Hi, I'd like us to do a flat magnetic stirrer for the bench, no heating, for school and teaching labs and small QC labs. They stir water-thin samples, up to 1.5 L, in ordinary flat-bottomed glassware up to 131 mm across, with the usual loose stir bars of 20 to 40 mm. Speed should go from 150 to 2,000 rpm, set and read from the front, and a 30 mm bar in water should hold at full speed. People also want a plain white background under the vessel that they can swap for their own picture, without tools.

It shares a bench with everything else, so keep it within 170 mm wide, 180 mm deep and 35 mm high. It should weigh at least 500 g, so the cable doesn't drag it about, and at most 800 g. It gets dripped on and wiped with water or 70% ethanol: IP42, and 5 to 40 °C as usual for lab equipment. If someone picks it up or turns it over, nothing may fall out. Power comes from our 12 V, 0.5 A plug-in adapter, which has a straight 5.5 x 2.1 mm plug with a 9.5 mm barrel and a 10 mm body.

Plan on 10,000 a year. We have our own machining, sheet metal, moulding and electronics assembly, and the usual outside suppliers for castings, extrusions, rubber, glass, springs, plating, painting, printing and catalogue parts.

# The design

**1. What the bench asks of it**

- Vessel: 1.5 L of water is 15 N, and the glassware brings it to about 20 N. I design for 30 N, to allow for a vessel set down hard.
- Stirring: a 30 mm bar in water needs an estimated 2.7 mN m at 2,500 rpm, which I design for to have a margin over the 2,000 asked.
- Power: 12 V x 0.5 A = 6 W for everything.
- Height: 35 mm at most, with the magnets as close to the vessel as possible.

**2. Turning magnets, not coils**

Fixed coils would have no moving parts. But one small neodymium disc, 4 mm thick, equals about 1.2 T x 4 mm / µ0 = 3,800 ampere-turns. Even if an iron core cuts that to a third, a winding 18.5 mm high and 10 mm wide, half copper, loses about 24 W. The adapter gives 6 W.

So two 15 x 4 mm magnets turn under the plate, one north up and one south up. Their centres are 27 mm apart, within the 20 to 40 mm range of the bars. A steel disc, 44 x 1.5 mm, closes the flux beneath them.

**3. A flat motor on the axis**

The stack sets the height:

| Layer | mm |
|---|---|
| Feet, floor and motor pad | 6 |
| Motor | 12 |
| Hub spigot and steel disc | 2.5 |
| Magnets | 4 |
| Running gap | 1 |
| Deck over the rotor | 1.2 |
| Picture layer | 0.3 |
| Glass | 3 |
| Total | 30 |

An upright can motor 25 mm long would make it 43 mm.

The motor is a bought brushless one with Hall sensors, giving 2 W at 2,500 rpm, or 2 / 262 = 7.6 mN m. Its no-load speed of 3,900 rpm at 12 V means 0.029 V s/rad. So it draws 0.0076 / 0.029 = 0.26 A and needs 7.7 + 2.6 = 10.3 V, which leaves a margin below 12 V. At rest its 10 ohm winding would take 1.2 A, so the controller ramps the voltage from a quarter.

**4. A glass top that comes out**

The top must be clear, flat and proof against ethanol. Acrylic crazes in ethanol, and steel hides the picture. I choose soda-lime glass, 3 mm, toughened. Resting only on its rim, it sags F r² (3 + ν) / (16π (1 + ν) D) = 0.04 mm under 30 N at the centre. The flat is 135 mm across and stands 0.3 mm above the rim around it, so the vessel rests on glass alone.

**5. Holding the glass without tools**

A side slot for the picture would let spills in, and screws need a tool. A rigid snap ring leaves a gap wherever the glass is a little small. So a soft frame of TPE, 80 Shore A, surrounds the unit:

- Its lip is stretched 0.3 mm on to the glass edge, 0.3 / 67.5 = 0.44%. Along coves and flanks, where tension would lift it off, it is moulded 0.3 mm further in.
- The lip hooks over eight bevelled ears, 0.6 mm proud of the glass edge.
- The nose is undercut by 31°, so the frame can only leave downward. Twelve barbs catch 0.8 mm over ledges in the deck.
- Steps on its ribs bear under the deck's skirt, so in normal lifting the weight hangs on solid steps and not on barbs.

Four lugs on the deck keep the glass in place while the frame is off. A scoop lets a fingertip under the card's edge.

**6. Keeping spills out**

The field passes through the top, so no shaft pierces it. Behind the frame's lip, the deck is the second barrier: closed over the rotor, with a PET film over its display and key openings.

Deck and base close on a silicone cord, 3 mm high in a 2.35 mm groove: (3 - 2.35) / 3 = 22% squeeze, set by the screw bosses meeting. The case screws enter from below, away from drips. At the rear, a silicone cup seals the plug's barrel.

**7. Keys that feel through the glass**

Push buttons would need holes in the top. Touch pads on the circuit board would have 6.6 mm of air above them, and 112 mm² across that gap is only 0.15 pF. Sprung bronze plates lift the pads to the film. Through glass, film and the 0.3 mm of air left on average above a sloping plate, the same area gives about 1.3 pF. A four-digit LED module stands between them.

**8. Weight where it helps**

The base's floor and outer wall are about 43 cm³: 290 g in zinc, 60 g in plastic. In plastic the whole unit would weigh 450 g at most, below the minimum. Zinc gives 680 g and a stiff seat for the motor.

**Making, at 10,000 a year**

- Frame: injection moulded, with a slide for the plug hole; lip and barbs are soft enough to strip off the steel.
- Deck: injection moulded in PBT-GF30, which stands ethanol; a 2 mm top wall, draft, cored bosses.
- Base: pressure die-cast zinc, powder coated; draft, cored posts, three tapped holes.
- Glass: cut from float sheet, bevels ground, then toughened outside; rounded corners and no holes.
- Gasket and port seal: compression moulded, parted clear of their sealing bands.
- Film and white card: steel-rule dies.
- Steel disc: blanked and pierced in one stroke, so that hole and rim run true.
- Hub: brass, turned in one chucking.
- Magnet cage: injection moulded PC-ABS.
- Key electrodes: progressive die, tin plated for soldering.
- Circuit board: etched and reflowed, with a hole round the rotor.
- Bought: motor, magnets, display, socket, screws, feet, adapter.

**Assembly**

1. Press the port seal into the base from inside.
2. Press the hub into the steel disc, lock it on the motor shaft, then bond on cage and magnets, poles opposed.
3. Set the motor in its ring, lead through the guard's slot, and screw it from below.
4. Solder display, keys and socket to the board. Connect the motor, lower the board, slide it 1 mm back against the seal and screw it down.
5. Stick the film on the deck, press in the gasket, close the housing with six screws and check that the rotor runs free.
6. Stick on the feet. Lay in card and glass, wipe the frame's lip with ethanol and push the frame up until it catches.

**Check against the brief**

| Target | Verdict |
|---|---|
| 170 x 180 x 35 mm | Met: 152 x 164 x 30 mm; the adapter's plug and lead stand out behind |
| 500 to 800 g | Met: 680 g |
| Vessels to 131 mm | Met: 135 mm flat |
| 1.5 L | To be tested: the glass sags 0.04 mm under 30 N and the deck's own give adds to that, against a 1 mm rotor gap |
| 150 to 2,000 rpm | To be tested: the motor has the voltage for 2,500, but steady running at the low end is open |
| Set and read from the front | To be tested: keys and display lie in the nose, but touch through the glass, close to a full vessel, is unproven |
| Bars of 20 to 40 mm; 30 mm bar holds in water | To be tested: coupling with a 30 mm bar estimated at 4.5 to 6 mN m against 2.7 |
| 12 V, 0.5 A adapter | Plug fits; 4 W expected, to be measured |
| IP42 | To be tested |
| 5 to 40 °C, ethanol | To be tested |
| Picture changed without tools | To be tested: estimated 16 to 24 N off, 13 to 35 N on |
| Nothing falls out | Not met yet: the glass weighs 1.2 N; a large, warm frame holds it with an estimated 2 N, but a jerk of 1 g while upside down makes the pull 2 x 1.2 = 2.4 N, and the glass could drop out. Before release, it must get more ears under the lip and be tested, also with a dry lip, though the frame will then go on and off harder. The model doesn't have these yet: it still has only the eight ears |
| 10,000 a year | Processes chosen for it; cycle times not yet worked out |

Weak spots, which I accept except for the dry lip:

- A frame at the large end of its tolerance, at 40 °C, may open about 0.1 mm in places. A spill could then wet the picture, but not the inside.
- A dry lip can hang under the ears and needs easing over with a thumb. This one I don't accept, and it stays open: where the lip hangs, the ears don't hold the glass, so lip or ears must be reshaped before release to slip past each other dry.
- The deck bows at the nose, so the gasket is squeezed less there, an estimated 15%.
- The plug opening is the weakest point against water, and angled plugs won't reach.
- More than about 9 N on the plate's rear edge (6.7 N x 39 / 28.5) rocks the unit 0.5 mm on to its hem.

design.py (build123d, millimetres) builds the pieces and their assembly, and ends with product, the parts list, where each made piece names the folder of its shop programs. Its other words: bodies: what moves as one, the first standing still; joins: how the copies of a body hold; joints: a tree, each at 0 in the pose drawn; after: joints that move first; holds_by: the pair that keeps a setting, or hand, or load; loose: taken away before the rest moves; lifted: off the floor for this move; flexible: thin and springy; stops: copies that meet at the end of a range; cables: drawn only; order: each copy with the way it comes from, and how far; show: about six seconds of the product at work; comes_out: pulls right out; prop: only held or worked on; bends: pressed aside as the other moves; carries: the load of its use; yearly: how many are made in a year; spec: the ratings, loads, sizes and flows of such a product.

FILE: design.py
"""Magnetic stirrer without heating, 1.5 L: two magnets on a flat motor turn under a glass plate."""

from math import copysign, cos, radians, sin, tan

from build123d import *


# Outlines in plan, each a disc with a nose toward -Y:
# radius of the disc, radius of the nose, distance of the flanks from the axis, corner radius, cove radius
FLANK_ANGLE = 12
GLASS = (67.5, 83.5, 59.2, 3, 18)  # its top face
FRAME = (76, 88, 63.8, 2.5, 14)  # at the hem
SEAM = (*GLASS[:3], 7, GLASS[4])  # where base, gasket and deck meet
# Half of the frame's lip from the rear, as radius and turn. It bows 0.3 further in along cove and flank, where its own tension would lift it off the glass
LIP_ARCS = [(GLASS[0], -111), (63, -17.5), (GLASS[4], 26), (500, 5)]

# Heights, from the top down
HEIGHT = 30
GLASS_T, FILM_T, WALL, BASE_Z = 3, 0.3, 2, 3
GLASS_Z = HEIGHT - GLASS_T
DECK_Z = GLASS_Z - FILM_T
CEILING_Z = DECK_Z - WALL
FLOOR_Z = BASE_Z + WALL
BEVEL, LEAD_IN, BEVEL_ANGLE = 0.3, 0.6, 30  # the glass widens to the outline of the deck; its lower bevel leads in the frame's lip
EAR_OUT, EAR_R, EAR_BLEND_R = 0.6, 3, 6  # the upper bevel runs on over eight shallow ears, which the lip hooks over
EARS = [side * k for k in (2.5, 6.5, 9.5, 15.5) for side in (1, -1)]  # in pitches of the frame's ribs, each at a rib without a barb

# Frame
RIM_Z, HEM_Z, FRAME_DRAFT = 29.7, 0.5, 2  # the hem clears the bench, so that the feet carry
JOINT_H, JOINT_ANGLE = 0.3, 65  # the groove round the glass, which ends at the tip of the frame's lip
CHIN_R, CHIN_ANGLE = 78.5, 31  # the undercut of the nose: its radius at the floor, and its lean
ARCH_W, ARCH_H = 88, 4.5  # the recess under the nose
WAVE_W, WAVE_H, WAVE_RAMP, WAVE_R, WAVE_PITCH = 36, 4, 12, 22, 44.5  # the recesses round the hem
WAVES = 6
FRAME_WALL, RIM_T, GRIP, FRAME_PLAY = 2.5, 1.8, 0.3, 0.2  # the lip is stretched on to the edge of the glass by GRIP
LIP_ANGLE = 60  # the lean of the lip's underside
RIBS, RIB_T = 36, 1.5
RIB_PLACES = [k + 0.5 for k in range(RIBS)]  # in pitches from the rear
LEDGE_Z, LEDGE_W, CATCH, BARB_ANGLE = 25.5, 3, 0.8, 30  # barbs catch over ledges in the deck's edge
BARBS = RIB_PLACES[1::3]  # on every third rib
PLUG_HOLE_D, PLUG_FUNNEL = 11, 1.8  # it centres the plug's body before the barrel reaches the socket

# Top face
SHEET_D = 120
DISPLAY, DISPLAY_Y = (32, 12, 6), -70.3
DIGIT_W, DIGIT_H, DIGIT_PITCH, DIGIT_SLANT, SEGMENT_W = 4.4, 8.6, 7.3, 8, 1.1
KEY_W, KEY_L, KEY_CORNER, KEY_X, KEY_Y = 10, 11.2, 0.8, 25, -65.4
KEY_T, KEY_BEND_R, KEY_SLOPE, KEY_PIN_W, KEY_PIN_L = 0.2, 0.6, 3, 1.8, 3
KEY_FOOT_W, KEY_FOOT_L, KEY_SLIT_Z = 4.4, 6, 1.5
KEY_LEG_Y = (KEY_L - KEY_T) / 2
FILM_INSET, FILM_PLAY, OPENING_PLAY = 0.6, 0.4, 0.5
FILM_HOLE_D = SHEET_D + 2 * FILM_PLAY
SCOOP_D, SCOOP_H, SCOOP_ANGLE = 11, 3.5, -131
SCOOP = Rot(Z=SCOOP_ANGLE) * Pos(X=SHEET_D / 2 - 1)

# Housing; insets count from the outline of the seam
CORD_W, CORD_H, GROOVE_H, NUB_D, NUBS = 1.8, 3, 2.35, 2.6, 12  # the gasket is squeezed by 22 %
GROOVE_OUT, GROOVE_IN, LIP_IN, BASE_OUT, BASE_IN = 1.1, 3.55, 4.6, 1.5, 3.1
SKIRT_Z, LIP_Z, TOWER_Z = 17.5, 21.5, 16.5  # the deep skirt keeps the gasket from bowing the deck
SKIRT_ANGLE, SKIRT_CHAMFER = 3, 0.3  # its chamfer and taper spread the frame's barbs and lip
BASE_TOP_Z = CEILING_Z - GROOVE_H
LUG_W, LUG_OUT, LUG_PLAY, LUG_Z = 2, 1, 0.1, 27.8  # four lugs stand round the glass, two of them in its coves
LUGS = (-12, -4, 4, 12)  # in pitches of the frame's ribs
DECK_RIB_T, DECK_RIB_H, BOSS_D, PILOT_D, TOWER_D, COUNTERBORE_D = 1.2, 2, 5.8, 2.45, 10.2, 6.6
CASE_SCREWS = [(side * x, y) for x, y in [(37, -57), (55, 0), (27, 48)] for side in (1, -1)]
FEET = [(side * x, y) for x, y in [(24, -62), (45, 34)] for side in (1, -1)]
WELL_D, WELL_T = 48, 1.2  # the rotor's opening in the board, and the deck's wall over it
GUARD_R, GUARD_Z, GUARD_T, SEAT_H, LEAD_SLOT = 21.5, 17.5, 1.5, 1.5, 4  # the walls that keep the lead off the rotor and centre the motor

# Drive
MOTOR_Z, MOTOR_D, MOTOR_H, MOTOR_FOOT_H = 6, 32, 12, 3.5
MOTOR_SCREW_D, MOTOR_THREAD_L = 2.5, 4
MOTOR_SCREWS = PolarLocations(9.5, 3, start_angle=90).local_locations
HUB_BORE, SHAFT_PLAY, SHAFT_FLAT = 3, 0.02, 1.2  # the flat's distance from the axis
HUB_D, HUB_H, HUB_CHAMFER, SPIGOT_D, SPIGOT_L, RELIEF_D, SET_SCREW_D, SET_SCREW_L = 9, 4, 0.3, 7, 2.5, 3.3, 2, 3
KNURL_D = SPIGOT_D + 0.06  # over the crests, which bite into the carrier
CARRIER_D, CARRIER_T = 44, 1.5
MAGNET_D, MAGNET_H, MAGNET_PITCH, CAGE_H, CAGE_T, CAGE_PLAY = 15, 4, 27, 3, 1.6, 0.1  # for stir bars of 20 to 40 mm
MAGNET_Z = MOTOR_Z + MOTOR_H + SPIGOT_L
CARRIER_Z = MAGNET_Z - CARRIER_T

# Circuit board
BOARD_Z, BOARD_T, BOARD_W, BOARD_NOSE_R, BOARD_TAIL_W, BOARD_CORNER = 18.5, 1.6, 66, 78.5, 38, 3
BOARD_TOP_Z = BOARD_Z + BOARD_T
KEY_H = DECK_Z - BOARD_TOP_Z
KEY_KNEE_Z = KEY_H - KEY_T / 2 - (KEY_L / 2 + KEY_LEG_Y) * tan(radians(KEY_SLOPE))
BOARD_SCREWS, BOARD_HOLE_D = [(22, -50), (-22, -50), (0, 40)], 3.2
POST_D, POST_THREAD_L, POST_HOLE_L = 6.4, 7.5, 9.5
DISPLAY_PINS, DISPLAY_HOLE_D = [(way * 2.54 * (k - 2.5), -way * 3.81) for way in (1, -1) for k in range(6)], 0.8
KEY_PINS, KEY_SLOT = [(side * (KEY_W - KEY_PIN_W) / 2, KEY_LEG_Y) for side in (-1, 1)], (2, 0.6)  # plated slots hold a key square to its opening in the deck
SOCKET, SOCKET_AXIS, SOCKET_DEPTH, BARREL_D = (9, 14.4, 11), 6.5, 9, 5.5  # DC barrel 5.5 x 2.1
SOCKET_PINS, SOCKET_HOLE_D = [(0, -13.7), (0, -7.7), (4.7, -10.7)], 1.6  # from its mouth
SOCKET_Y, SOCKET_Z = 63, BOARD_Z - SOCKET_AXIS
BARREL_L, PLUG_D, PLUG_L = 9.5, 10, 22  # the stock straight plug
PORT_D, PORT_FLANGE_D, PORT_L, PORT_T, PORT_GRIP = 12, 13.4, 2.8, 0.7, 0.2  # the plug's hole in the base, and its seal
HEADER_Y = -39  # the motor's connector

UP = (Align.CENTER, Align.CENTER, Align.MIN)
DOWN = (Align.CENTER, Align.CENTER, Align.MAX)


def up(z):
    return Plane.XY.offset(z)


def down(z):
    return Plane((0, 0, z), x_dir=(-1, 0, 0), z_dir=(0, 0, -1))


def backward(y, z):
    return Plane((0, y, z), x_dir=(1, 0, 0), z_dir=(0, 1, 0))


def plan(outline, inset=0):
    disc, nose, flank, corner = (size - inset for size in outline[:4])
    half = flank / cos(radians(FLANK_ANGLE))
    with BuildSketch() as face:
        Circle(nose)
        Polygon((0, -flank / sin(radians(FLANK_ANGLE))), (half, 0), (-half, 0), align=None, mode=Mode.INTERSECT)
        with Locations(Rot(Z=-90)):
            Circle(disc)
        fillet(face.vertices().sort_by(Axis.Y)[2:4], outline[4] + inset)
        fillet(face.vertices().sort_by(Axis.Y)[:2], corner)
    return face.sketch


def lip_plan(outset):
    start, heading = Vector(0, GLASS[0] + outset), Vector(1, 0)
    with BuildSketch() as face:
        with BuildLine():
            for radius, turn in LIP_ARCS:
                arc = JernArc(start, heading, radius - outset * copysign(1, turn), turn)
                start, heading = arc @ 1, arc % 1
            Line(start, (0, start.Y))
            mirror(about=Plane.YZ)
        make_face()
        Circle(GLASS[1] + outset, mode=Mode.INTERSECT)
        fillet(face.vertices().sort_by(Axis.Y)[:2], GLASS[3] + outset)
    return face.sketch


def drafted(plane, face, depth, angle):
    """A prism that narrows away from its plane."""
    with BuildPart() as prism:
        extrude(plane * face, depth)
        draft(prism.faces().filter_by(lambda side: abs(side.normal_at().Z) < 0.5), plane, angle)
    return prism.part


def round_base(pitches):
    """Places on the outline of the base, X inward, so many pitches of the frame's ribs from the rear."""
    path = plan(SEAM, BASE_OUT).wire()
    rear = path.param_at_point((0, SEAM[0] - BASE_OUT))
    return [Plane(path @ u, x_dir=path % u).location * Rot(Z=90) for u in ((rear + pitch / RIBS) % 1 for pitch in pitches)]


def chin(inset=0):
    """What the undercut of the nose takes away, from a face that lies inset behind the frame's outside."""
    foot, far = CHIN_R - inset / cos(radians(CHIN_ANGLE)), CHIN_R + HEIGHT
    with BuildPart() as ring:
        with BuildSketch(Plane.YZ):
            Polygon((foot, 0), (far, 0), (far, HEIGHT), (foot + HEIGHT * tan(radians(CHIN_ANGLE)), HEIGHT), align=None)
        revolve(axis=Axis.Z)
    return ring.part


def plug_hole(diameter, start):
    """A hole through a rear wall, on the socket's axis; it widens outward."""
    return backward(start, SOCKET_Z) * Cone(diameter / 2, diameter / 2 + 0.7, 20, align=UP, mode=Mode.PRIVATE)


def frame_plug_hole():
    mouth = FRAME[0] - SOCKET_Z * tan(radians(FRAME_DRAFT))
    funnel = Cone(PLUG_HOLE_D / 2, PLUG_HOLE_D / 2 + PLUG_FUNNEL + 1, PLUG_FUNNEL + 1, align=UP, mode=Mode.PRIVATE)
    return plug_hole(PLUG_HOLE_D, mouth - FRAME_WALL - 1) + backward(mouth - PLUG_FUNNEL, SOCKET_Z) * funnel


def frame_recesses():
    with BuildSketch() as wave:
        side = [(WAVE_W / 2 - WAVE_RAMP, WAVE_H), (WAVE_W / 2, 0), (WAVE_W / 2 + 5, 0), (WAVE_W / 2 + 5, -1)]
        Polygon(*side[::-1], *[(-x, z) for x, z in side], align=None)
        fillet([v for v in wave.vertices() if abs(v.X) <= WAVE_W / 2], WAVE_R)
    with BuildPart() as cuts:
        with BuildSketch(Plane.XZ.offset(FRAME[1])), Locations((0, HEM_Z)):
            Trapezoid(ARCH_W, ARCH_H, 90 - CHIN_ANGLE, align=(Align.CENTER, Align.MIN))
        extrude(amount=-30)
        for k in range(WAVES):
            extrude(Pos(Z=HEM_Z) * Rot(Z=(k - (WAVES - 1) / 2) * WAVE_PITCH) * (Plane.XZ.offset(-FRAME[0] - 1) * wave.sketch), 10)
    return cuts.part


def frame_ribs(pitches):
    # They centre the housing, and carry it on steps under the deck's skirt when it is lifted
    with BuildSketch() as rib:
        Rectangle(FRAME[0] - SEAM[0] + BASE_OUT, RIB_T, align=(Align.MAX, Align.CENTER))
    with BuildPart() as ribs:
        with Locations(round_base(pitches)):
            add(Rot(Z=180) * drafted(down(RIM_Z), rib.sketch, RIM_Z - FLOOR_Z - 1, 0.5))
    return ribs.part


def frame_barbs():
    # They ride up the deck's skirt on their slopes and drop in over its ledges, which keeps the frame on
    underside = up(LEDGE_Z + FRAME_PLAY)
    with BuildPart() as barbs:
        add(frame_ribs(BARBS))
        split(bisect_by=underside)
        add(drafted(underside, plan(GLASS, CATCH - BEVEL), RIM_Z - LEDGE_Z, -BARB_ANGLE), mode=Mode.SUBTRACT)
    return barbs.part


def frame_opening():
    """The opening for glass and deck: a lip that lies on the glass's edge, then a bore past the barbs, down to the ribs' steps and the inside of the chin."""
    tip_z, reach = RIM_Z - JOINT_H, GRIP + LUG_OUT + FRAME_PLAY
    tip, foot_z = lip_plan(BEVEL - GRIP), tip_z - reach / tan(radians(LIP_ANGLE))
    with BuildPart() as opening:
        add(drafted(up(tip_z), tip, JOINT_H, -JOINT_ANGLE))
        add(drafted(down(tip_z), tip, tip_z - foot_z, -LIP_ANGLE))
        add(drafted(down(foot_z), lip_plan(BEVEL - GRIP + reach), foot_z, 0.5))
        for kept in chin(FRAME_WALL), frame_barbs(), split(frame_ribs(RIB_PLACES), up(SKIRT_Z), Keep.BOTTOM, mode=Mode.PRIVATE):
            add(kept, mode=Mode.SUBTRACT)
    return opening.part


def frame_hollow():
    """The room under the rim, between the ribs."""
    radius, height = FRAME[0] - FRAME_WALL, RIM_Z - RIM_T
    with BuildPart() as room:
        Cone(radius, radius - height * tan(radians(FRAME_DRAFT)), height, rotation=(0, 0, -90), align=UP)
        add(frame_ribs(RIB_PLACES), mode=Mode.SUBTRACT)
    return room.part


def frame_outside():
    return drafted(up(HEM_Z), plan(FRAME), RIM_Z - HEM_Z, FRAME_DRAFT)


def make_frame():
    with BuildPart() as frame:
        add(frame_outside())
        fillet(frame.edges().group_by(Axis.Z)[-1], 0.5)
        for room in chin(), frame_opening(), frame_hollow(), frame_recesses(), frame_plug_hole():
            add(room, mode=Mode.SUBTRACT)
    return frame.part


def glass_plan():
    with BuildSketch() as face:
        add(plan(GLASS, -BEVEL))
        with Locations(round_base(EARS)), Locations((EAR_R - EAR_OUT - BEVEL - BASE_OUT, 0)):
            Circle(EAR_R)
        fillet(face.vertices(Select.LAST), EAR_BLEND_R)
    return face.sketch


def make_glass_plate():
    with BuildPart() as glass:
        extrude(glass_plan(), GLASS_T)
        chamfer(glass.edges().group_by(Axis.Z)[0], LEAD_IN, angle=90 - BEVEL_ANGLE, reference=glass.faces().sort_by(Axis.Z)[0])
        add(drafted(down(GLASS_T), plan(GLASS), GLASS_T, -BEVEL_ANGLE), mode=Mode.INTERSECT)
    return glass.part


def make_picture_sheet():
    with BuildPart() as sheet:
        Cylinder(SHEET_D / 2, FILM_T, align=UP)
    return sheet.part


def film_hole():
    with BuildSketch() as hole:
        with Locations(Rot(Z=SCOOP_ANGLE)):
            Circle(FILM_HOLE_D / 2)
        with Locations(SCOOP * Rot(Z=180)):
            Circle(SCOOP_D / 2 + FILM_PLAY)
        fillet(hole.vertices(), 1)
    return hole.sketch


def make_panel_film():
    # Seals the openings of display and keys
    with BuildPart() as film:
        with BuildSketch():
            add(plan(GLASS, FILM_INSET))
            add(film_hole(), mode=Mode.SUBTRACT)
        extrude(amount=FILM_T)
    return film.part


def deck_openings():
    with BuildPart() as cuts:
        with BuildSketch(down(DECK_Z)):
            with Locations((0, DISPLAY_Y)):
                RectangleRounded(DISPLAY[0] + 2 * OPENING_PLAY, DISPLAY[1] + 2 * OPENING_PLAY, OPENING_PLAY)
            with Locations((KEY_X, KEY_Y), (-KEY_X, KEY_Y)):
                RectangleRounded(KEY_W + 2 * OPENING_PLAY, KEY_L + 2 * OPENING_PLAY, KEY_CORNER + 0.2)
        extrude(amount=WALL + 0.5, taper=1)
        with Locations(Pos(Z=DECK_Z) * SCOOP):
            Cone(SCOOP_D / 2 - 1.5, SCOOP_D / 2, SCOOP_H, align=DOWN)
        fillet(cuts.edges().sort_by(Axis.Z)[0], 1)
    return cuts.part


def deck_lugs():
    # They keep the glass in place while the frame is off; its lip rides over them on their ramps
    crest = plan(GLASS, -BEVEL - LUG_OUT)
    with BuildPart() as lugs:
        add(drafted(up(LEDGE_Z), crest, LUG_Z - LEDGE_Z, 1))
        add(drafted(down(LEDGE_Z), crest, 7, 12))
        add(drafted(down(LUG_Z), plan(GLASS, -BEVEL - LUG_PLAY), LUG_Z - DECK_Z, 1), mode=Mode.SUBTRACT)
        with BuildSketch(up(LEDGE_Z)), Locations(round_base(LUGS)):
            Rectangle(2 * (BASE_OUT + LUG_OUT), LUG_W, align=(Align.MAX, Align.CENTER))
        extrude(amount=LEDGE_Z - SKIRT_Z, both=True, taper=1, mode=Mode.INTERSECT)
    return lugs.part


def make_deck():
    with BuildPart() as deck:
        add(drafted(up(LEDGE_Z), plan(GLASS, -BEVEL), DECK_Z - LEDGE_Z, 1))
        with BuildSketch(up(LEDGE_Z)), Locations(round_base(BARBS)), Locations((-BASE_OUT - BEVEL, 0)):
            Rectangle(2 * (CATCH + FRAME_PLAY), LEDGE_W)
        extrude(amount=DECK_Z - LEDGE_Z, taper=-1, mode=Mode.SUBTRACT)  # leaves a ledge for each barb
        add(drafted(down(LEDGE_Z), plan(GLASS, -BEVEL), LEDGE_Z - SKIRT_Z, SKIRT_ANGLE))
        chamfer(deck.edges().group_by(Axis.Z)[0], SKIRT_CHAMFER, 3 * SKIRT_CHAMFER, reference=deck.faces().sort_by(Axis.Z)[0])
        add(deck_lugs())
        # Skirt and lip, with the gasket's groove between them
        add(drafted(up(SKIRT_Z), plan(SEAM, GROOVE_OUT), CEILING_Z - SKIRT_Z, 0.5), mode=Mode.SUBTRACT)
        add(drafted(down(CEILING_Z), plan(SEAM, GROOVE_IN), CEILING_Z - LIP_Z, 1))
        add(drafted(up(LIP_Z), plan(SEAM, LIP_IN), CEILING_Z - LIP_Z, 1), mode=Mode.SUBTRACT)
        # A rib round the well, and one from it to each screw boss
        with BuildSketch(mode=Mode.PRIVATE) as ribs:
            for x, y in CASE_SCREWS:
                SlotCenterPoint((x / 2, y / 2), (x, y), DECK_RIB_T)
            Circle(WELL_D / 2 + WALL + DECK_RIB_T)
            Circle(WELL_D / 2 + WALL, mode=Mode.SUBTRACT)
            fillet([v for v in vertices() if Vector(v).length < WELL_D and abs(v.Y) > 0.1], 0.6)
        add(drafted(down(CEILING_Z), ribs.sketch, DECK_RIB_H, 1))
        bosses = Locations([(x, y, TOWER_Z) for x, y in CASE_SCREWS])
        with bosses:
            Cone(BOSS_D / 2, BOSS_D / 2 + 0.15, CEILING_Z - TOWER_Z, rotation=(0, 0, 90), align=UP)
        fillet(deck.edges().filter_by_position(Axis.Z, CEILING_Z - 0.01, CEILING_Z + 0.01), 0.4)
        with bosses:
            Cone(PILOT_D / 2 + 0.05, PILOT_D / 2 - 0.05, CEILING_Z - TOWER_Z + 0.4, align=UP, mode=Mode.SUBTRACT)
        # The wall thins over the magnets, and is dished for the scoop
        with Locations(up(CEILING_Z)):
            Cone(WELL_D / 2 + 1, WELL_D / 2 - 1.5, WALL - WELL_T, align=UP, mode=Mode.SUBTRACT)
        with Locations(Pos(Z=CEILING_Z) * SCOOP):
            Cone(SCOOP_D / 2 - 0.5, SCOOP_D / 2 + 1, SCOOP_H, align=DOWN)
        add(deck_openings(), mode=Mode.SUBTRACT)
    return deck.part


def make_gasket():
    # An oval cord that follows the deck's groove, where its nubs hold it
    path = plan(SEAM, (GROOVE_OUT + GROOVE_IN) / 2).wire()
    with BuildPart() as gasket:
        with BuildSketch(Plane(path @ 0, x_dir=(0, 0, 1), z_dir=path % 0)):
            Ellipse(CORD_H / 2, CORD_W / 2)
        sweep(path=path)
        with Locations(path.positions([(k + 0.5) / NUBS for k in range(NUBS)])):
            Cylinder(NUB_D / 2, 1)
    return gasket.part


def base_outside():
    with BuildPart() as body:
        add(drafted(down(BASE_TOP_Z), plan(SEAM, BASE_OUT), BASE_TOP_Z - BASE_Z, 1))
        add(chin(FRAME_WALL + 0.2), mode=Mode.SUBTRACT)
        fillet(body.edges().group_by(Axis.Z)[0], 1.5)
    return body.part


def base_walls():
    """The motor's pad, a low ring that centres the motor on it, and the guard round its bell; a slot lets out the lead."""
    with BuildPart() as walls:
        with BuildSketch(Plane.XZ):
            for radius, top in (MOTOR_D / 2 + 0.2, MOTOR_Z + SEAT_H), (GUARD_R, GUARD_Z):
                lean = (top - FLOOR_Z) * tan(radians(1.5))
                Polygon((radius - lean, FLOOR_Z), (radius + GUARD_T + lean, FLOOR_Z), (radius + GUARD_T, top), (radius, top), align=None)
        revolve(axis=Axis.Z)
        with BuildSketch(down(GUARD_Z)), Locations((0, -GUARD_R)):
            Rectangle(LEAD_SLOT, MOTOR_D / 2)
        extrude(amount=GUARD_Z - MOTOR_Z, taper=2, mode=Mode.SUBTRACT)
        with Locations(up(FLOOR_Z)):
            Cylinder(MOTOR_D / 2 + GUARD_T / 2, MOTOR_Z - FLOOR_Z, align=UP)
    return walls.part


def base_room():
    """The inside, less the motor's seat and guard, the towers of the case screws and the board's posts."""
    with BuildPart() as room:
        add(drafted(down(BASE_TOP_Z), plan(SEAM, BASE_IN), BASE_TOP_Z - FLOOR_Z, 1.5))
        add(chin(FRAME_WALL + 0.2 + WALL), mode=Mode.SUBTRACT)
        add(base_walls(), mode=Mode.SUBTRACT)
        with Locations(up(FLOOR_Z)):
            with Locations(CASE_SCREWS):
                Cone(TOWER_D / 2 + 0.4, TOWER_D / 2, TOWER_Z - FLOOR_Z, align=UP, mode=Mode.SUBTRACT)
            with Locations(BOARD_SCREWS):
                Cone(POST_D / 2 + 0.4, POST_D / 2, BOARD_Z - FLOOR_Z, align=UP, mode=Mode.SUBTRACT)
        fillet(room.edges().group_by(Axis.Z)[0], 0.8)
    return room.part


def base_pockets():
    """Room for the screws that go in from below, and cores under the board's posts."""
    with BuildPart() as cuts:
        with Locations(up(BASE_Z)):
            Cone(MOTOR_D / 2 - 1, MOTOR_D / 2 - 2, MOTOR_Z - FLOOR_Z, align=UP)
            with Locations(BOARD_SCREWS):
                Cone(2.2, 2, 3, align=UP)
            with Locations(CASE_SCREWS):
                Cone(COUNTERBORE_D / 2 + 0.4, COUNTERBORE_D / 2, TOWER_Z - WALL - BASE_Z, align=UP)
            fillet([edge for edge in cuts.edges().filter_by(GeomType.CIRCLE) if edge.center().Z > BASE_Z + 1], 0.4)
            with Locations(CASE_SCREWS):
                Cone(4.6 / 2, 3.4 / 2, TOWER_Z - BASE_Z, align=UP)
            with Locations(MOTOR_SCREWS):
                Cone(3.3 / 2, 2.9 / 2, MOTOR_Z - BASE_Z, align=UP)
    return cuts.part


def base_plug_hole():
    return plug_hole(PORT_D, SOCKET_Y)


def make_base():
    # Of zinc, as ballast
    with BuildPart() as base:
        add(base_outside())
        for room in base_room(), base_pockets(), base_plug_hole():
            add(room, mode=Mode.SUBTRACT)
        with Locations([(x, y, BOARD_Z) for x, y in BOARD_SCREWS]):
            Hole(3 / 2, POST_THREAD_L)  # M3
            Hole(2.5 / 2, POST_HOLE_L)
    return base.part


def make_port_seal():
    # A cup in the base's rear wall that takes the plug's body; its floor lies on the socket's face and is stretched over the barrel
    floor = BARREL_L - SOCKET_DEPTH
    with BuildPart() as seal:
        Cylinder(PORT_FLANGE_D / 2, PORT_T, align=UP)
        Cylinder(PORT_D / 2 + PORT_GRIP, PORT_L, align=UP)
        with Locations(up(floor)):
            Cone(PLUG_D / 2 + 0.3, PORT_D / 2 - 0.3, PORT_L - floor, align=UP, mode=Mode.SUBTRACT)
        Hole(BARREL_D / 2 - PORT_GRIP)
    return seal.part


def make_carrier():
    # Closes the flux under the magnets
    with BuildPart() as carrier:
        Cylinder(CARRIER_D / 2, CARRIER_T, align=UP)
        Hole(SPIGOT_D / 2)
    return carrier.part


def make_hub():
    # Its knurled spigot is pressed through the carrier and stands on the motor's bell, which sets the magnets' height.
    # The bore is relieved there, so that the press fit can't close it on the shaft; a set screw bears on the shaft's flat
    with BuildPart() as hub:
        Cylinder(HUB_D / 2, HUB_H, align=UP)
        Cylinder(KNURL_D / 2, SPIGOT_L, align=DOWN)
        chamfer([hub.edges().filter_by(GeomType.CIRCLE).sort_by(Axis.Z)[end] for end in (0, -1)], HUB_CHAMFER)
        Hole(HUB_BORE / 2)
        Cylinder(RELIEF_D / 2, SPIGOT_L, align=DOWN, mode=Mode.SUBTRACT)
        with Locations(backward(0, HUB_H / 2)):
            Cylinder(SET_SCREW_D / 2, HUB_D, align=UP, mode=Mode.SUBTRACT)  # M2
    return hub.part


def make_magnet_cage():
    # Spaces the magnets and takes their centrifugal pull; a notch lets the key reach the set screw
    pockets = GridLocations(MAGNET_PITCH, 0, 2, 1)
    with BuildPart() as cage:
        with BuildSketch() as outline:
            with pockets:
                Circle(MAGNET_D / 2 + CAGE_T)
            Circle(HUB_D / 2 + CAGE_T + 0.5)
            fillet([v for v in vertices() if abs(v.Y) > 1], 1)
            with pockets:
                Circle(MAGNET_D / 2 + CAGE_PLAY, mode=Mode.SUBTRACT)
            Circle(HUB_D / 2 + CAGE_PLAY, mode=Mode.SUBTRACT)
        add(drafted(up(0), outline.sketch, CAGE_H, 1))
        with BuildSketch(up(CAGE_H)):
            Rectangle(SET_SCREW_D + 0.2, 2 * HUB_D)
        extrude(amount=HUB_H / 2 - 0.8 - CAGE_H, taper=1, mode=Mode.SUBTRACT)
    return cage.part


def board_outline():
    half, tail = BOARD_W / 2, BOARD_TAIL_W / 2
    side = [(half, -BOARD_NOSE_R), (half, WELL_D / 2), (tail, WELL_D / 2 + half - tail), (tail, SOCKET_Y)]
    with BuildSketch() as outline:
        Polygon(*side, *[(-x, y) for x, y in side[::-1]], align=None)
        Circle(BOARD_NOSE_R, mode=Mode.INTERSECT)
        with BuildSketch(mode=Mode.INTERSECT):
            Circle(SOCKET_Y + 0.2)
            Rectangle(2 * BOARD_W, 2 * BOARD_NOSE_R, align=(Align.CENTER, Align.MAX))
        fillet([v for v in outline.vertices() if abs(v.X) > tail / 2], BOARD_CORNER)
        Circle(WELL_D / 2, mode=Mode.SUBTRACT)
    return outline.sketch


def make_circuit_board():
    # It reaches from the display round the rotor to the socket
    with BuildPart() as board:
        extrude(board_outline(), BOARD_T)
        with Locations(BOARD_SCREWS):
            Hole(BOARD_HOLE_D / 2)
        with Locations((0, DISPLAY_Y)), Locations(DISPLAY_PINS):
            Hole(DISPLAY_HOLE_D / 2)
        with BuildSketch(), Locations((KEY_X, KEY_Y), (-KEY_X, KEY_Y)), Locations(KEY_PINS):
            SlotOverall(*KEY_SLOT)
        extrude(amount=BOARD_T, mode=Mode.SUBTRACT)
        with Locations((0, SOCKET_Y)), Locations(SOCKET_PINS):
            Hole(SOCKET_HOLE_D / 2)
    return board.part


def make_key_electrode():
    # A touch key's plate, which slopes so that only its tip is sprung against the panel film.
    with BuildPart() as key:
        with BuildSketch(Plane.YZ):
            with BuildLine():
                FilletPolyline((-KEY_L / 2, KEY_H - KEY_T / 2), (KEY_LEG_Y, KEY_KNEE_Z), (KEY_LEG_Y, KEY_SLIT_Z), radius=KEY_BEND_R + KEY_T / 2)
            trace(line_width=KEY_T)
        extrude(amount=KEY_W / 2, both=True)
        fillet(key.faces().sort_by(Axis.Y)[0].edges().sort_by(SortBy.LENGTH)[:2], KEY_CORNER)
        with BuildSketch(Plane.YZ):
            with BuildLine():
                FilletPolyline((KEY_LEG_Y, KEY_SLIT_Z), (KEY_LEG_Y, KEY_T / 2), (KEY_LEG_Y - KEY_FOOT_L, KEY_T / 2), radius=KEY_BEND_R + KEY_T / 2)
            trace(line_width=KEY_T)
        extrude(amount=KEY_FOOT_W / 2, both=True)
        with Locations(up(KEY_SLIT_Z)), Locations(KEY_PINS):
            Box(KEY_PIN_W, KEY_T, KEY_SLIT_Z + KEY_PIN_L, align=DOWN)
    return key.part


# Bought parts


def make_display_leds():
    strokes = {"8": "abcdefg", "0": "abcdef", " ": ""}
    places = dict(a=(0, 2), b=(1, 1), c=(1, -1), d=(0, -2), e=(-1, -1), f=(-1, 1), g=(0, 0))
    with BuildPart() as leds:
        with Locations(up(DISPLAY[2] - 1)):
            Box(DISPLAY[0] - 2, DISPLAY[1] - 2, 1, align=DOWN)
        with BuildSketch(up(DISPLAY[2] - 1)):
            for k, digit in enumerate(" 800"):
                for u, v in (places[stroke] for stroke in strokes[digit]):
                    y = v * DIGIT_H / 4
                    with Locations(((k - 1.5) * DIGIT_PITCH + u * DIGIT_W / 2 + y * tan(radians(DIGIT_SLANT)), y)):
                        SlotOverall(DIGIT_W - 0.7, SEGMENT_W, rotation=(90 - DIGIT_SLANT) * abs(u))
        extrude(amount=1)
    return leds.part


def make_display():
    with BuildPart() as display:
        Box(*DISPLAY, align=UP)
        add(make_display_leds(), mode=Mode.SUBTRACT)
        with Locations(DISPLAY_PINS):
            Cylinder(0.5 / 2, 3, align=DOWN)
    return display.part


def make_motor_stator():
    with BuildPart() as stator:
        Cylinder(MOTOR_D / 2, MOTOR_FOOT_H, align=UP)
        Cylinder(MOTOR_D / 2 - 3, MOTOR_H - 1.5, align=UP)
        Hole(HUB_BORE / 2 + SHAFT_PLAY)
        with Locations(MOTOR_SCREWS):
            Hole(MOTOR_SCREW_D / 2, MOTOR_THREAD_L)
    return stator.part


def make_motor_rotor():
    with BuildPart() as rotor:
        with Locations(up(MOTOR_H)):
            Cylinder(MOTOR_D / 2, MOTOR_H - MOTOR_FOOT_H - 0.5, align=DOWN)
        fillet(rotor.edges().sort_by(Axis.Z)[-1], 1)
        Cylinder(MOTOR_D / 2 - 2.7, MOTOR_H - 1.2, align=UP, mode=Mode.SUBTRACT)
        with Locations(up(0.5)):
            Cylinder((HUB_BORE - SHAFT_PLAY) / 2, MAGNET_Z + HUB_H - MOTOR_Z - 0.5, align=UP)
        with Locations((0, SHAFT_FLAT + HUB_BORE / 2, MAGNET_Z - MOTOR_Z)):
            Box(HUB_BORE, HUB_BORE, HUB_H, align=UP, mode=Mode.SUBTRACT)
    return rotor.part


def make_dc_socket():
    # Barrel socket 5.5 x 2.1, under the board with its mouth under the origin; its spring contact is left off
    with BuildPart() as socket:
        Box(*SOCKET, align=(Align.CENTER, Align.MAX, Align.MAX))
        with BuildSketch(backward(0, -SOCKET_AXIS)):
            Circle(6.3 / 2)
            Circle(2 / 2, mode=Mode.SUBTRACT)
        extrude(amount=-SOCKET_DEPTH, mode=Mode.SUBTRACT)
        with Locations(SOCKET_PINS):
            Box(1, 1, 6)
    return socket.part


def make_dc_plug():
    # The straight plug 5.5 x 2.1 x 9.5, with its tip at the origin; its lead and the plug-in adapter are left off
    with BuildPart() as plug:
        Cylinder(BARREL_D / 2, BARREL_L, align=UP)
        chamfer(plug.edges().sort_by(Axis.Z)[0], 0.5)
        Hole(2.1 / 2)
        with Locations(up(BARREL_L)):
            Cylinder(PLUG_D / 2, PLUG_L, align=UP)
        fillet([edge for edge in plug.edges().filter_by(GeomType.CIRCLE) if edge.radius > BARREL_D / 2 + 1], 1)
        with Locations(up(BARREL_L + PLUG_L)):
            Cone(3.5, 2.2, 10, align=UP)
    return plug.part


def make_screw(d, length, head_d, head_h, point):
    """Pan head with a cross recess; the tip tapers over the length point."""
    with BuildPart() as screw:
        Cylinder(head_d / 2, head_h, align=UP)
        fillet(screw.edges().sort_by(Axis.Z)[-1], head_h / 2)
        Cylinder(d / 2, length, align=DOWN)
        chamfer(screw.edges().sort_by(Axis.Z)[0], point)
        with Locations(up(head_h)), PolarLocations(0, 2, 0, 180):
            Box(d, d / 5, head_h / 2, align=DOWN, mode=Mode.SUBTRACT)
    return screw.part


def make_set_screw():
    with BuildPart() as screw:
        Cylinder(SET_SCREW_D / 2, SET_SCREW_L, align=DOWN)
        chamfer(screw.edges().sort_by(Axis.Z)[0], 0.25)
        with BuildSketch():
            RegularPolygon(0.9 / 2, 6, major_radius=False)
        extrude(amount=-1, mode=Mode.SUBTRACT)
    return screw.part


def make_magnet():
    with BuildPart() as magnet:
        Cylinder(MAGNET_D / 2, MAGNET_H, align=UP)
        chamfer(magnet.edges().filter_by(GeomType.CIRCLE), 0.2)
    return magnet.part


def make_foot():
    with BuildPart() as foot:
        Cone(10 / 2, 12 / 2, BASE_Z, align=DOWN)
    return foot.part


if __name__ == "__main__":
    electrode, magnet, foot = make_key_electrode(), make_magnet(), make_foot()
    case_screw, board_screw, motor_screw = make_screw(2.9, 9.5, 5.5, 2.4, 1), make_screw(3, 8, 5.6, 2.4, 0.35), make_screw(MOTOR_SCREW_D, 5, 5, 2.1, 0.3)
    assembly = Compound(children=[
        Location() * make_base(),  # Base-1
        Location() * make_deck(),  # Deck-1
        Location() * make_frame(),  # Frame-1
        Pos(Z=GLASS_Z) * make_glass_plate(),  # Glass plate-1
        Pos(Z=DECK_Z) * make_picture_sheet(),
        Pos(Z=DECK_Z) * make_panel_film(),  # Panel film-1
        Pos(Z=CEILING_Z - GROOVE_H / 2) * make_gasket(),  # Gasket-1
        backward(SOCKET_Y, SOCKET_Z).location * make_port_seal(),  # Port seal-1
        Pos(Z=MOTOR_Z) * make_motor_stator(),  # Motor stator-1
        Pos(Z=MOTOR_Z) * make_motor_rotor(),  # Motor rotor-1
        Pos(Z=CARRIER_Z) * make_carrier(),  # Carrier-1
        Pos(Z=MAGNET_Z) * make_hub(),  # Hub-1
        backward(SHAFT_FLAT + SET_SCREW_L, MAGNET_Z + HUB_H / 2).location * make_set_screw(),  # Set screw-1
        Pos(Z=MAGNET_Z) * make_magnet_cage(),  # Magnet cage-1
        Pos(MAGNET_PITCH / 2, 0, MAGNET_Z) * magnet,  # Magnet-1
        Pos(-MAGNET_PITCH / 2, 0, MAGNET_Z + MAGNET_H) * Rot(X=180) * magnet,  # Magnet-2
        Pos(Z=BOARD_Z) * make_circuit_board(),  # Circuit board-1
        Pos(0, DISPLAY_Y, BOARD_TOP_Z) * make_display(),  # Display-1
        Pos(0, DISPLAY_Y, BOARD_TOP_Z) * make_display_leds(),  # Display LEDs-1
        *[Pos(x, KEY_Y, BOARD_TOP_Z) * electrode for x in (-KEY_X, KEY_X)],  # Key electrode
        Pos(0, SOCKET_Y, BOARD_Z) * make_dc_socket(),  # DC socket-1
        backward(SOCKET_Y - SOCKET_DEPTH, SOCKET_Z).location * make_dc_plug(),  # DC plug-1
        *[Pos(Z=MOTOR_Z - WALL) * place * Rot(X=180) * motor_screw for place in MOTOR_SCREWS],  # Motor screw
        *[Pos(x, y, BOARD_TOP_Z) * board_screw for x, y in BOARD_SCREWS],  # Board screw
        *[Pos(x, y, TOWER_Z - WALL) * Rot(X=180) * case_screw for x, y in CASE_SCREWS],  # Case screw
        *[Pos(x, y, BASE_Z) * foot for x, y in FEET],  # Foot
    ])


def copies(name, count):
    return [f"{name}-{k + 1}" for k in range(count)]


def put(*names, way, travel=30):
    return {"put": list(names), "from": way, "travel": travel}


ABOVE, BELOW, BEHIND = [0, 0, 1], [0, 0, -1], [0, 1, 0]
PLUG_OUT, FRAME_OFF, GLASS_OFF, SHEET_OFF = 24, 32, 75, 62
ON_RIM, ON_HEM, ON_PLUG = [FRAME[0] - 3.5, 0, RIM_Z], [FRAME[0] - FRAME_WALL / 2, 0, HEM_Z], [0, FRAME[0] + 6, SOCKET_Z]
ON_FLANK = list(Vector(GLASS[2] + BEVEL, -51.5, GLASS_Z + GLASS_T / 2).rotate(Axis.Z, -FLANK_ANGLE))
IN_SCOOP = list(SCOOP.position + (0, 0, DECK_Z))
IN_RECESS = list(Vector(0, FRAME[0] - FRAME_WALL / 2, HEM_Z + WAVE_H).rotate(Axis.Z, -WAVE_PITCH * (WAVES - 1) / 2))
FRAME_GRIP = [["Frame-1", "Deck-1"], ["Frame-1", "Glass plate-1"]]
PLUG_GRIP = ["Port seal-1", "DC plug-1"]
PLUG_DRAG = ["spring contact of the bought socket", PLUG_GRIP]
MOTOR = "flat brushless motor with Hall sensors, 32 x 12, 12 V, 10 ohm, 2 W at 2500 rpm, 3900 rpm without load"
LED_DISPLAY = "LED display, 4 digits, white, common cathode, 32 x 12 x 6"

product = {
    "name": "Magnetic stirrer without heating, 1.5 L",
    "yearly": 10000,
    "pieces": {
        "Frame": {"folder": "frame", "material": "TPE", "finish": "#6088cc plastic"},  # 80 Shore A
        "Glass plate": {"folder": "glass_plate", "material": "soda-lime glass", "finish": "clear"},  # toughened
        "Picture sheet": {"folder": "picture_sheet", "material": "card", "finish": "#ffffff card"},
        "Panel film": {"folder": "panel_film", "material": "PET", "finish": "clear"},
        "Deck": {"folder": "deck", "material": "PBT-GF30", "finish": "#e2e2e6 plastic"},
        "Gasket": {"folder": "gasket", "material": "silicone", "finish": "black rubber"},  # 30 Shore A
        "Port seal": {"folder": "port_seal", "material": "silicone", "finish": "black rubber"},
        "Base": {"folder": "base", "material": "zinc", "finish": "dark grey paint"},
        "Carrier": {"folder": "carrier", "material": "steel DC01", "finish": "zinc steel"},
        "Hub": {"folder": "hub", "material": "brass C360", "finish": "brass"},
        "Magnet cage": {"folder": "magnet_cage", "material": "PC-ABS", "finish": "black plastic"},
        "Circuit board": {"folder": "circuit_board", "material": "FR4", "finish": "green plastic"},  # the controller's firmware is left out
        "Key electrode": {"folder": "key_electrode", "material": "phosphor bronze", "finish": "tin", "flexible": True},
        "Motor stator": {"bought": MOTOR, "material": "aluminium", "finish": "aluminium", "grams": 26,
                         "threads": [{"male": False, "d": MOTOR_SCREW_D, "pitch": 0.45, "from": list(at.position), "to": list(at.position + (0, 0, MOTOR_THREAD_L))} for at in MOTOR_SCREWS]},
        "Motor rotor": {"bought": MOTOR, "material": "steel", "finish": "zinc steel", "grams": 18},
        "Display": {"bought": LED_DISPLAY, "material": "plastic", "finish": "#48484c plastic", "grams": 3},
        "Display LEDs": {"bought": LED_DISPLAY, "material": "plastic", "finish": "white plastic", "grams": 0.5},
        "DC socket": {"bought": "DC barrel socket 5.5 x 2.1 for boards, 24 V 2.5 A", "material": "plastic", "finish": "black plastic", "grams": 2},
        "DC plug": {"bought": "straight DC plug 5.5 x 2.1 x 9.5 of a 12 V 0.5 A adapter", "material": "plastic", "finish": "black plastic", "grams": 5, "prop": True},
        "Magnet": {"bought": f"MAGNET {MAGNET_D}x{MAGNET_H}"},  # NdFeB; one lies north up, the other south up
        "Set screw": {"bought": f"ISO4026 M{SET_SCREW_D}x{SET_SCREW_L}"},
        "Motor screw": {"bought": "ISO7045 M2.5x5"},
        "Board screw": {"bought": "ISO7045 M3x8"},
        "Case screw": {"bought": "TAPPING 2.9x9.5"},
        "Foot": {"bought": f"FOOT 12x{BASE_Z}"},
    },
    "bodies": {
        "housing": ["Base-1"],
        "rotor": ["Motor rotor-1", "Hub-1", "Set screw-1", "Carrier-1", "Magnet cage-1", *copies("Magnet", 2)],
        "frame": ["Frame-1"], "glass": ["Glass plate-1"], "sheet": ["Picture sheet-1"], "plug": ["DC plug-1"],
    },
    "joins": [
        ["Hub-1", "Carrier-1", "press"], ["Port seal-1", "Base-1", "press"],
        *[[name, "Carrier-1", "glue"] for name in ("Magnet cage-1", *copies("Magnet", 2))],
        *[[name, "Circuit board-1", "solder"] for name in ("Display-1", "DC socket-1", *copies("Key electrode", 2))],
        ["Panel film-1", "Deck-1", "glue"],
        *[[name, "Base-1", "glue"] for name in copies("Foot", 4)],
        # Thread-locking compound
        ["Set screw-1", "Hub-1", "glue"], *[[name, "Motor stator-1", "glue"] for name in copies("Motor screw", 3)],
        *[[name, "Base-1", "glue"] for name in copies("Board screw", 3)],
    ],
    "joints": [
        {"name": "stir", "type": "hinge", "on": "housing", "moves": "rotor", "at": [0, 0, MOTOR_Z], "axis": ABOVE},
        {"name": "plug", "type": "slide", "on": "housing", "moves": "plug", "at": [0, SOCKET_Y, SOCKET_Z], "axis": BEHIND, "range": [0, PLUG_OUT], "loose": True},
        {"name": "frame", "type": "slide", "on": "housing", "moves": "frame", "at": [0, 0, DECK_Z], "axis": BELOW, "range": [0, FRAME_OFF],
         "comes_out": True, "lifted": True, "after": {"plug": PLUG_OUT}, "holds_by": FRAME_GRIP[0]},
        {"name": "glass", "type": "slide", "on": "housing", "moves": "glass", "at": [0, 0, GLASS_Z], "axis": ABOVE, "range": [0, GLASS_OFF],
         "loose": True, "after": {"frame": FRAME_OFF}},
        {"name": "sheet", "type": "slide", "on": "housing", "moves": "sheet", "at": [0, 0, DECK_Z], "axis": ABOVE, "range": [0, SHEET_OFF],
         "loose": True, "after": {"glass": GLASS_OFF}},
    ],
    "stops": [{"joint": "frame", "at": 0, "between": FRAME_GRIP[0]}],
    "bends": [*FRAME_GRIP, PLUG_GRIP],
    # The motor's lead (three phases, five Hall wires) leaves through the guard's slot; its loop, which lets it be plugged in
    # before the board goes down, lies outside the guard. Its plug is left off
    "cables": [{"d": 2.5, "finish": "black rubber",
                "through": [["housing", [0, -MOTOR_D / 2, MOTOR_Z + MOTOR_FOOT_H / 2], [0, -1, 0]], ["housing", [0, -GUARD_R - 5, MOTOR_Z + 1.5], [0, -1, 0]],
                            ["housing", [10, -42, FLOOR_Z + 1.5], [1, 0, 0]], ["housing", [22, -34, FLOOR_Z + 4], [0, 1, 0]],
                            ["housing", [8, -27, BOARD_Z - 4], [-1, 0, 0]], ["housing", [0, HEADER_Y + 6, BOARD_Z - 2.5], [0, -1, 0]]]}],
    "order": [
        put("Base-1", way=ABOVE),
        {"put": ["Port seal-1"], "path": [[0, -6, 0], [0, 0, 30]]},
        {"group": "drive", "steps": [
            put("Motor stator-1", "Motor rotor-1", way=ABOVE),
            {"group": "carrier", "steps": [put("Carrier-1", way=ABOVE), put("Hub-1", way=ABOVE)]},
            put("@carrier", way=ABOVE), put("Set screw-1", way=BEHIND), put("Magnet cage-1", way=ABOVE), put(*copies("Magnet", 2), way=ABOVE)]},
        put("@drive", way=ABOVE),
        put(*copies("Motor screw", 3), way=BELOW),
        {"group": "board", "steps": [
            put("Circuit board-1", way=ABOVE), put(*copies("Key electrode", 2), way=ABOVE), put("Display-1", "Display LEDs-1", way=ABOVE), put("DC socket-1", way=BELOW)]},
        {"put": ["@board"], "path": [[0, -1, 0], [0, 0, 30]]},  # it comes down clear of the port seal, and slides back against it
        put(*copies("Board screw", 3), way=ABOVE),
        {"group": "lid", "steps": [put("Deck-1", way=ABOVE), put("Panel film-1", way=ABOVE), put("Gasket-1", way=BELOW)]},
        put("@lid", way=ABOVE),
        put(*copies("Case screw", 6), way=BELOW),
        put(*copies("Foot", 4), way=BELOW),
        put("Picture sheet-1", way=ABOVE),
        put("Glass plate-1", way=ABOVE),
        put("Frame-1", way=BELOW, travel=FRAME_OFF),
        put("DC plug-1", way=BEHIND),
    ],
    "show": [
        {"light": True, "seconds": 0.4},
        {"move": {"stir": 720}, "seconds": 1, "steady": True},
        {"move": {"plug": PLUG_OUT}, "seconds": 0.3},
        {"move": {"frame": FRAME_OFF}, "seconds": 0.6},
        {"move": {"glass": GLASS_OFF}, "seconds": 0.5},
        {"move": {"sheet": SHEET_OFF, "plug": 0}, "seconds": 0.5},
        {"move": {"stir": 2520}, "seconds": 3, "steady": True},
    ],
    "carries": [{"on": ["Glass plate-1"], "newtons": 30}],
    "spec": {
        "size": [152, 164, 30], "grams": 680, "volts": 12, "watts": 4, "ip": 42, "rpm": 2500, "range_c": [5, 40],
        "mates": [], "wetted": ["Glass plate-1", "Frame-1"], "meets": ["water", "ethanol"],  # only by spills and wiping
        "loads": [{"on": "Glass plate-1", "newtons": 30, "way": BELOW, "at": [0, 0, HEIGHT]}, {"joint": "stir", "newton_metres": 0.0076}],
        "acts": [
            {"act": "lift", "mate": "bench", "grip": "Frame-1", "at": IN_RECESS, "by": ["weight"], "curve": [[0, 0], [0.5, 6.6], [50, 6.6]], "source": "worked"},
            {"act": "plug in", "joint": "plug", "from": PLUG_OUT, "to": 0, "grip": "DC plug-1", "at": ON_PLUG, "hold": "Frame-1", "by": PLUG_DRAG,
             "curve": [[PLUG_OUT, 0], [9.5, 0], [8.5, 1], [7.5, 0.5], [6, 9], [5, 6], [0.3, 6], [0, 15]], "source": "usual for barrel plugs"},
            {"act": "set down the vessel", "mate": "beaker 1000 ml", "hold": "Glass plate-1", "by": ["weight", *copies("Magnet", 2)],
             "curve": [[50, -14], [15, -14], [0.2, -16], [0, 0]], "source": "worked"},
            {"act": "centre the vessel", "mate": "beaker 1000 ml", "hold": "Frame-1", "by": ["friction of glass on glass"],
             "curve": [[0, 0], [0.1, 6], [0.5, 4.5], [5, 4.5]], "source": "worked"},
            *[{"act": f"touch {key}", "mate": "fingertip", "grip": "Glass plate-1", "at": [x, KEY_Y, HEIGHT], "hold": "Base-1", "by": ["capacitive key, no travel"],
               "curve": [[0, 0], [0.1, 0.5]], "source": "usual for touch keys"} for key, x in (("plus", KEY_X), ("minus", -KEY_X))],
            {"act": "take off the vessel", "mate": "beaker 1000 ml", "hold": "Glass plate-1", "by": ["weight", *copies("Magnet", 2)],
             "curve": [[0, 0], [0.2, 16], [15, 14], [50, 14]], "source": "worked"},
            {"act": "unplug", "joint": "plug", "from": 0, "to": PLUG_OUT, "grip": "DC plug-1", "at": ON_PLUG, "hold": "Frame-1", "by": PLUG_DRAG,
             "curve": [[0, 0], [0.2, 7], [1, 6], [5, 6], [7, 0.5], [8.5, 0.5], [9.5, 0], [PLUG_OUT, 0]], "source": "usual for barrel plugs"},
            {"act": "pull off the frame", "joint": "frame", "from": 0, "to": FRAME_OFF, "grip": "Frame-1", "at": ON_RIM, "hold": "Base-1", "by": FRAME_GRIP,
             "curve": [[0, 0], [0.1, 4.5], [0.3, 3.5], [1.6, 21], [3, 24], [4, 3.5], [5, 3.5], [10, 0], [FRAME_OFF, 0]], "source": "worked"},
            {"act": "take off the glass", "joint": "glass", "from": 0, "to": GLASS_OFF, "grip": "Glass plate-1", "at": ON_FLANK, "hold": "Base-1", "by": ["weight"],
             "curve": [[0, 1.2], [GLASS_OFF, 1.2]], "source": "worked"},
            {"act": "thin pick", "joint": "sheet", "from": 0, "to": SHEET_OFF, "grip": "Picture sheet-1", "at": IN_SCOOP, "hold": "Base-1", "by": ["weight"],
             "curve": [[0, 0.03], [SHEET_OFF, 0.03]], "source": "worked"},
            {"act": "press on the frame", "joint": "frame", "from": FRAME_OFF, "to": 0, "grip": "Frame-1", "at": ON_HEM, "hold": "Glass plate-1", "by": FRAME_GRIP,
             "curve": [[FRAME_OFF, 0], [10, 0], [4, 8], [2, 8], [0.8, 26], [0.1, 32], [0, 35]], "source": "worked"},
        ],
    },
}
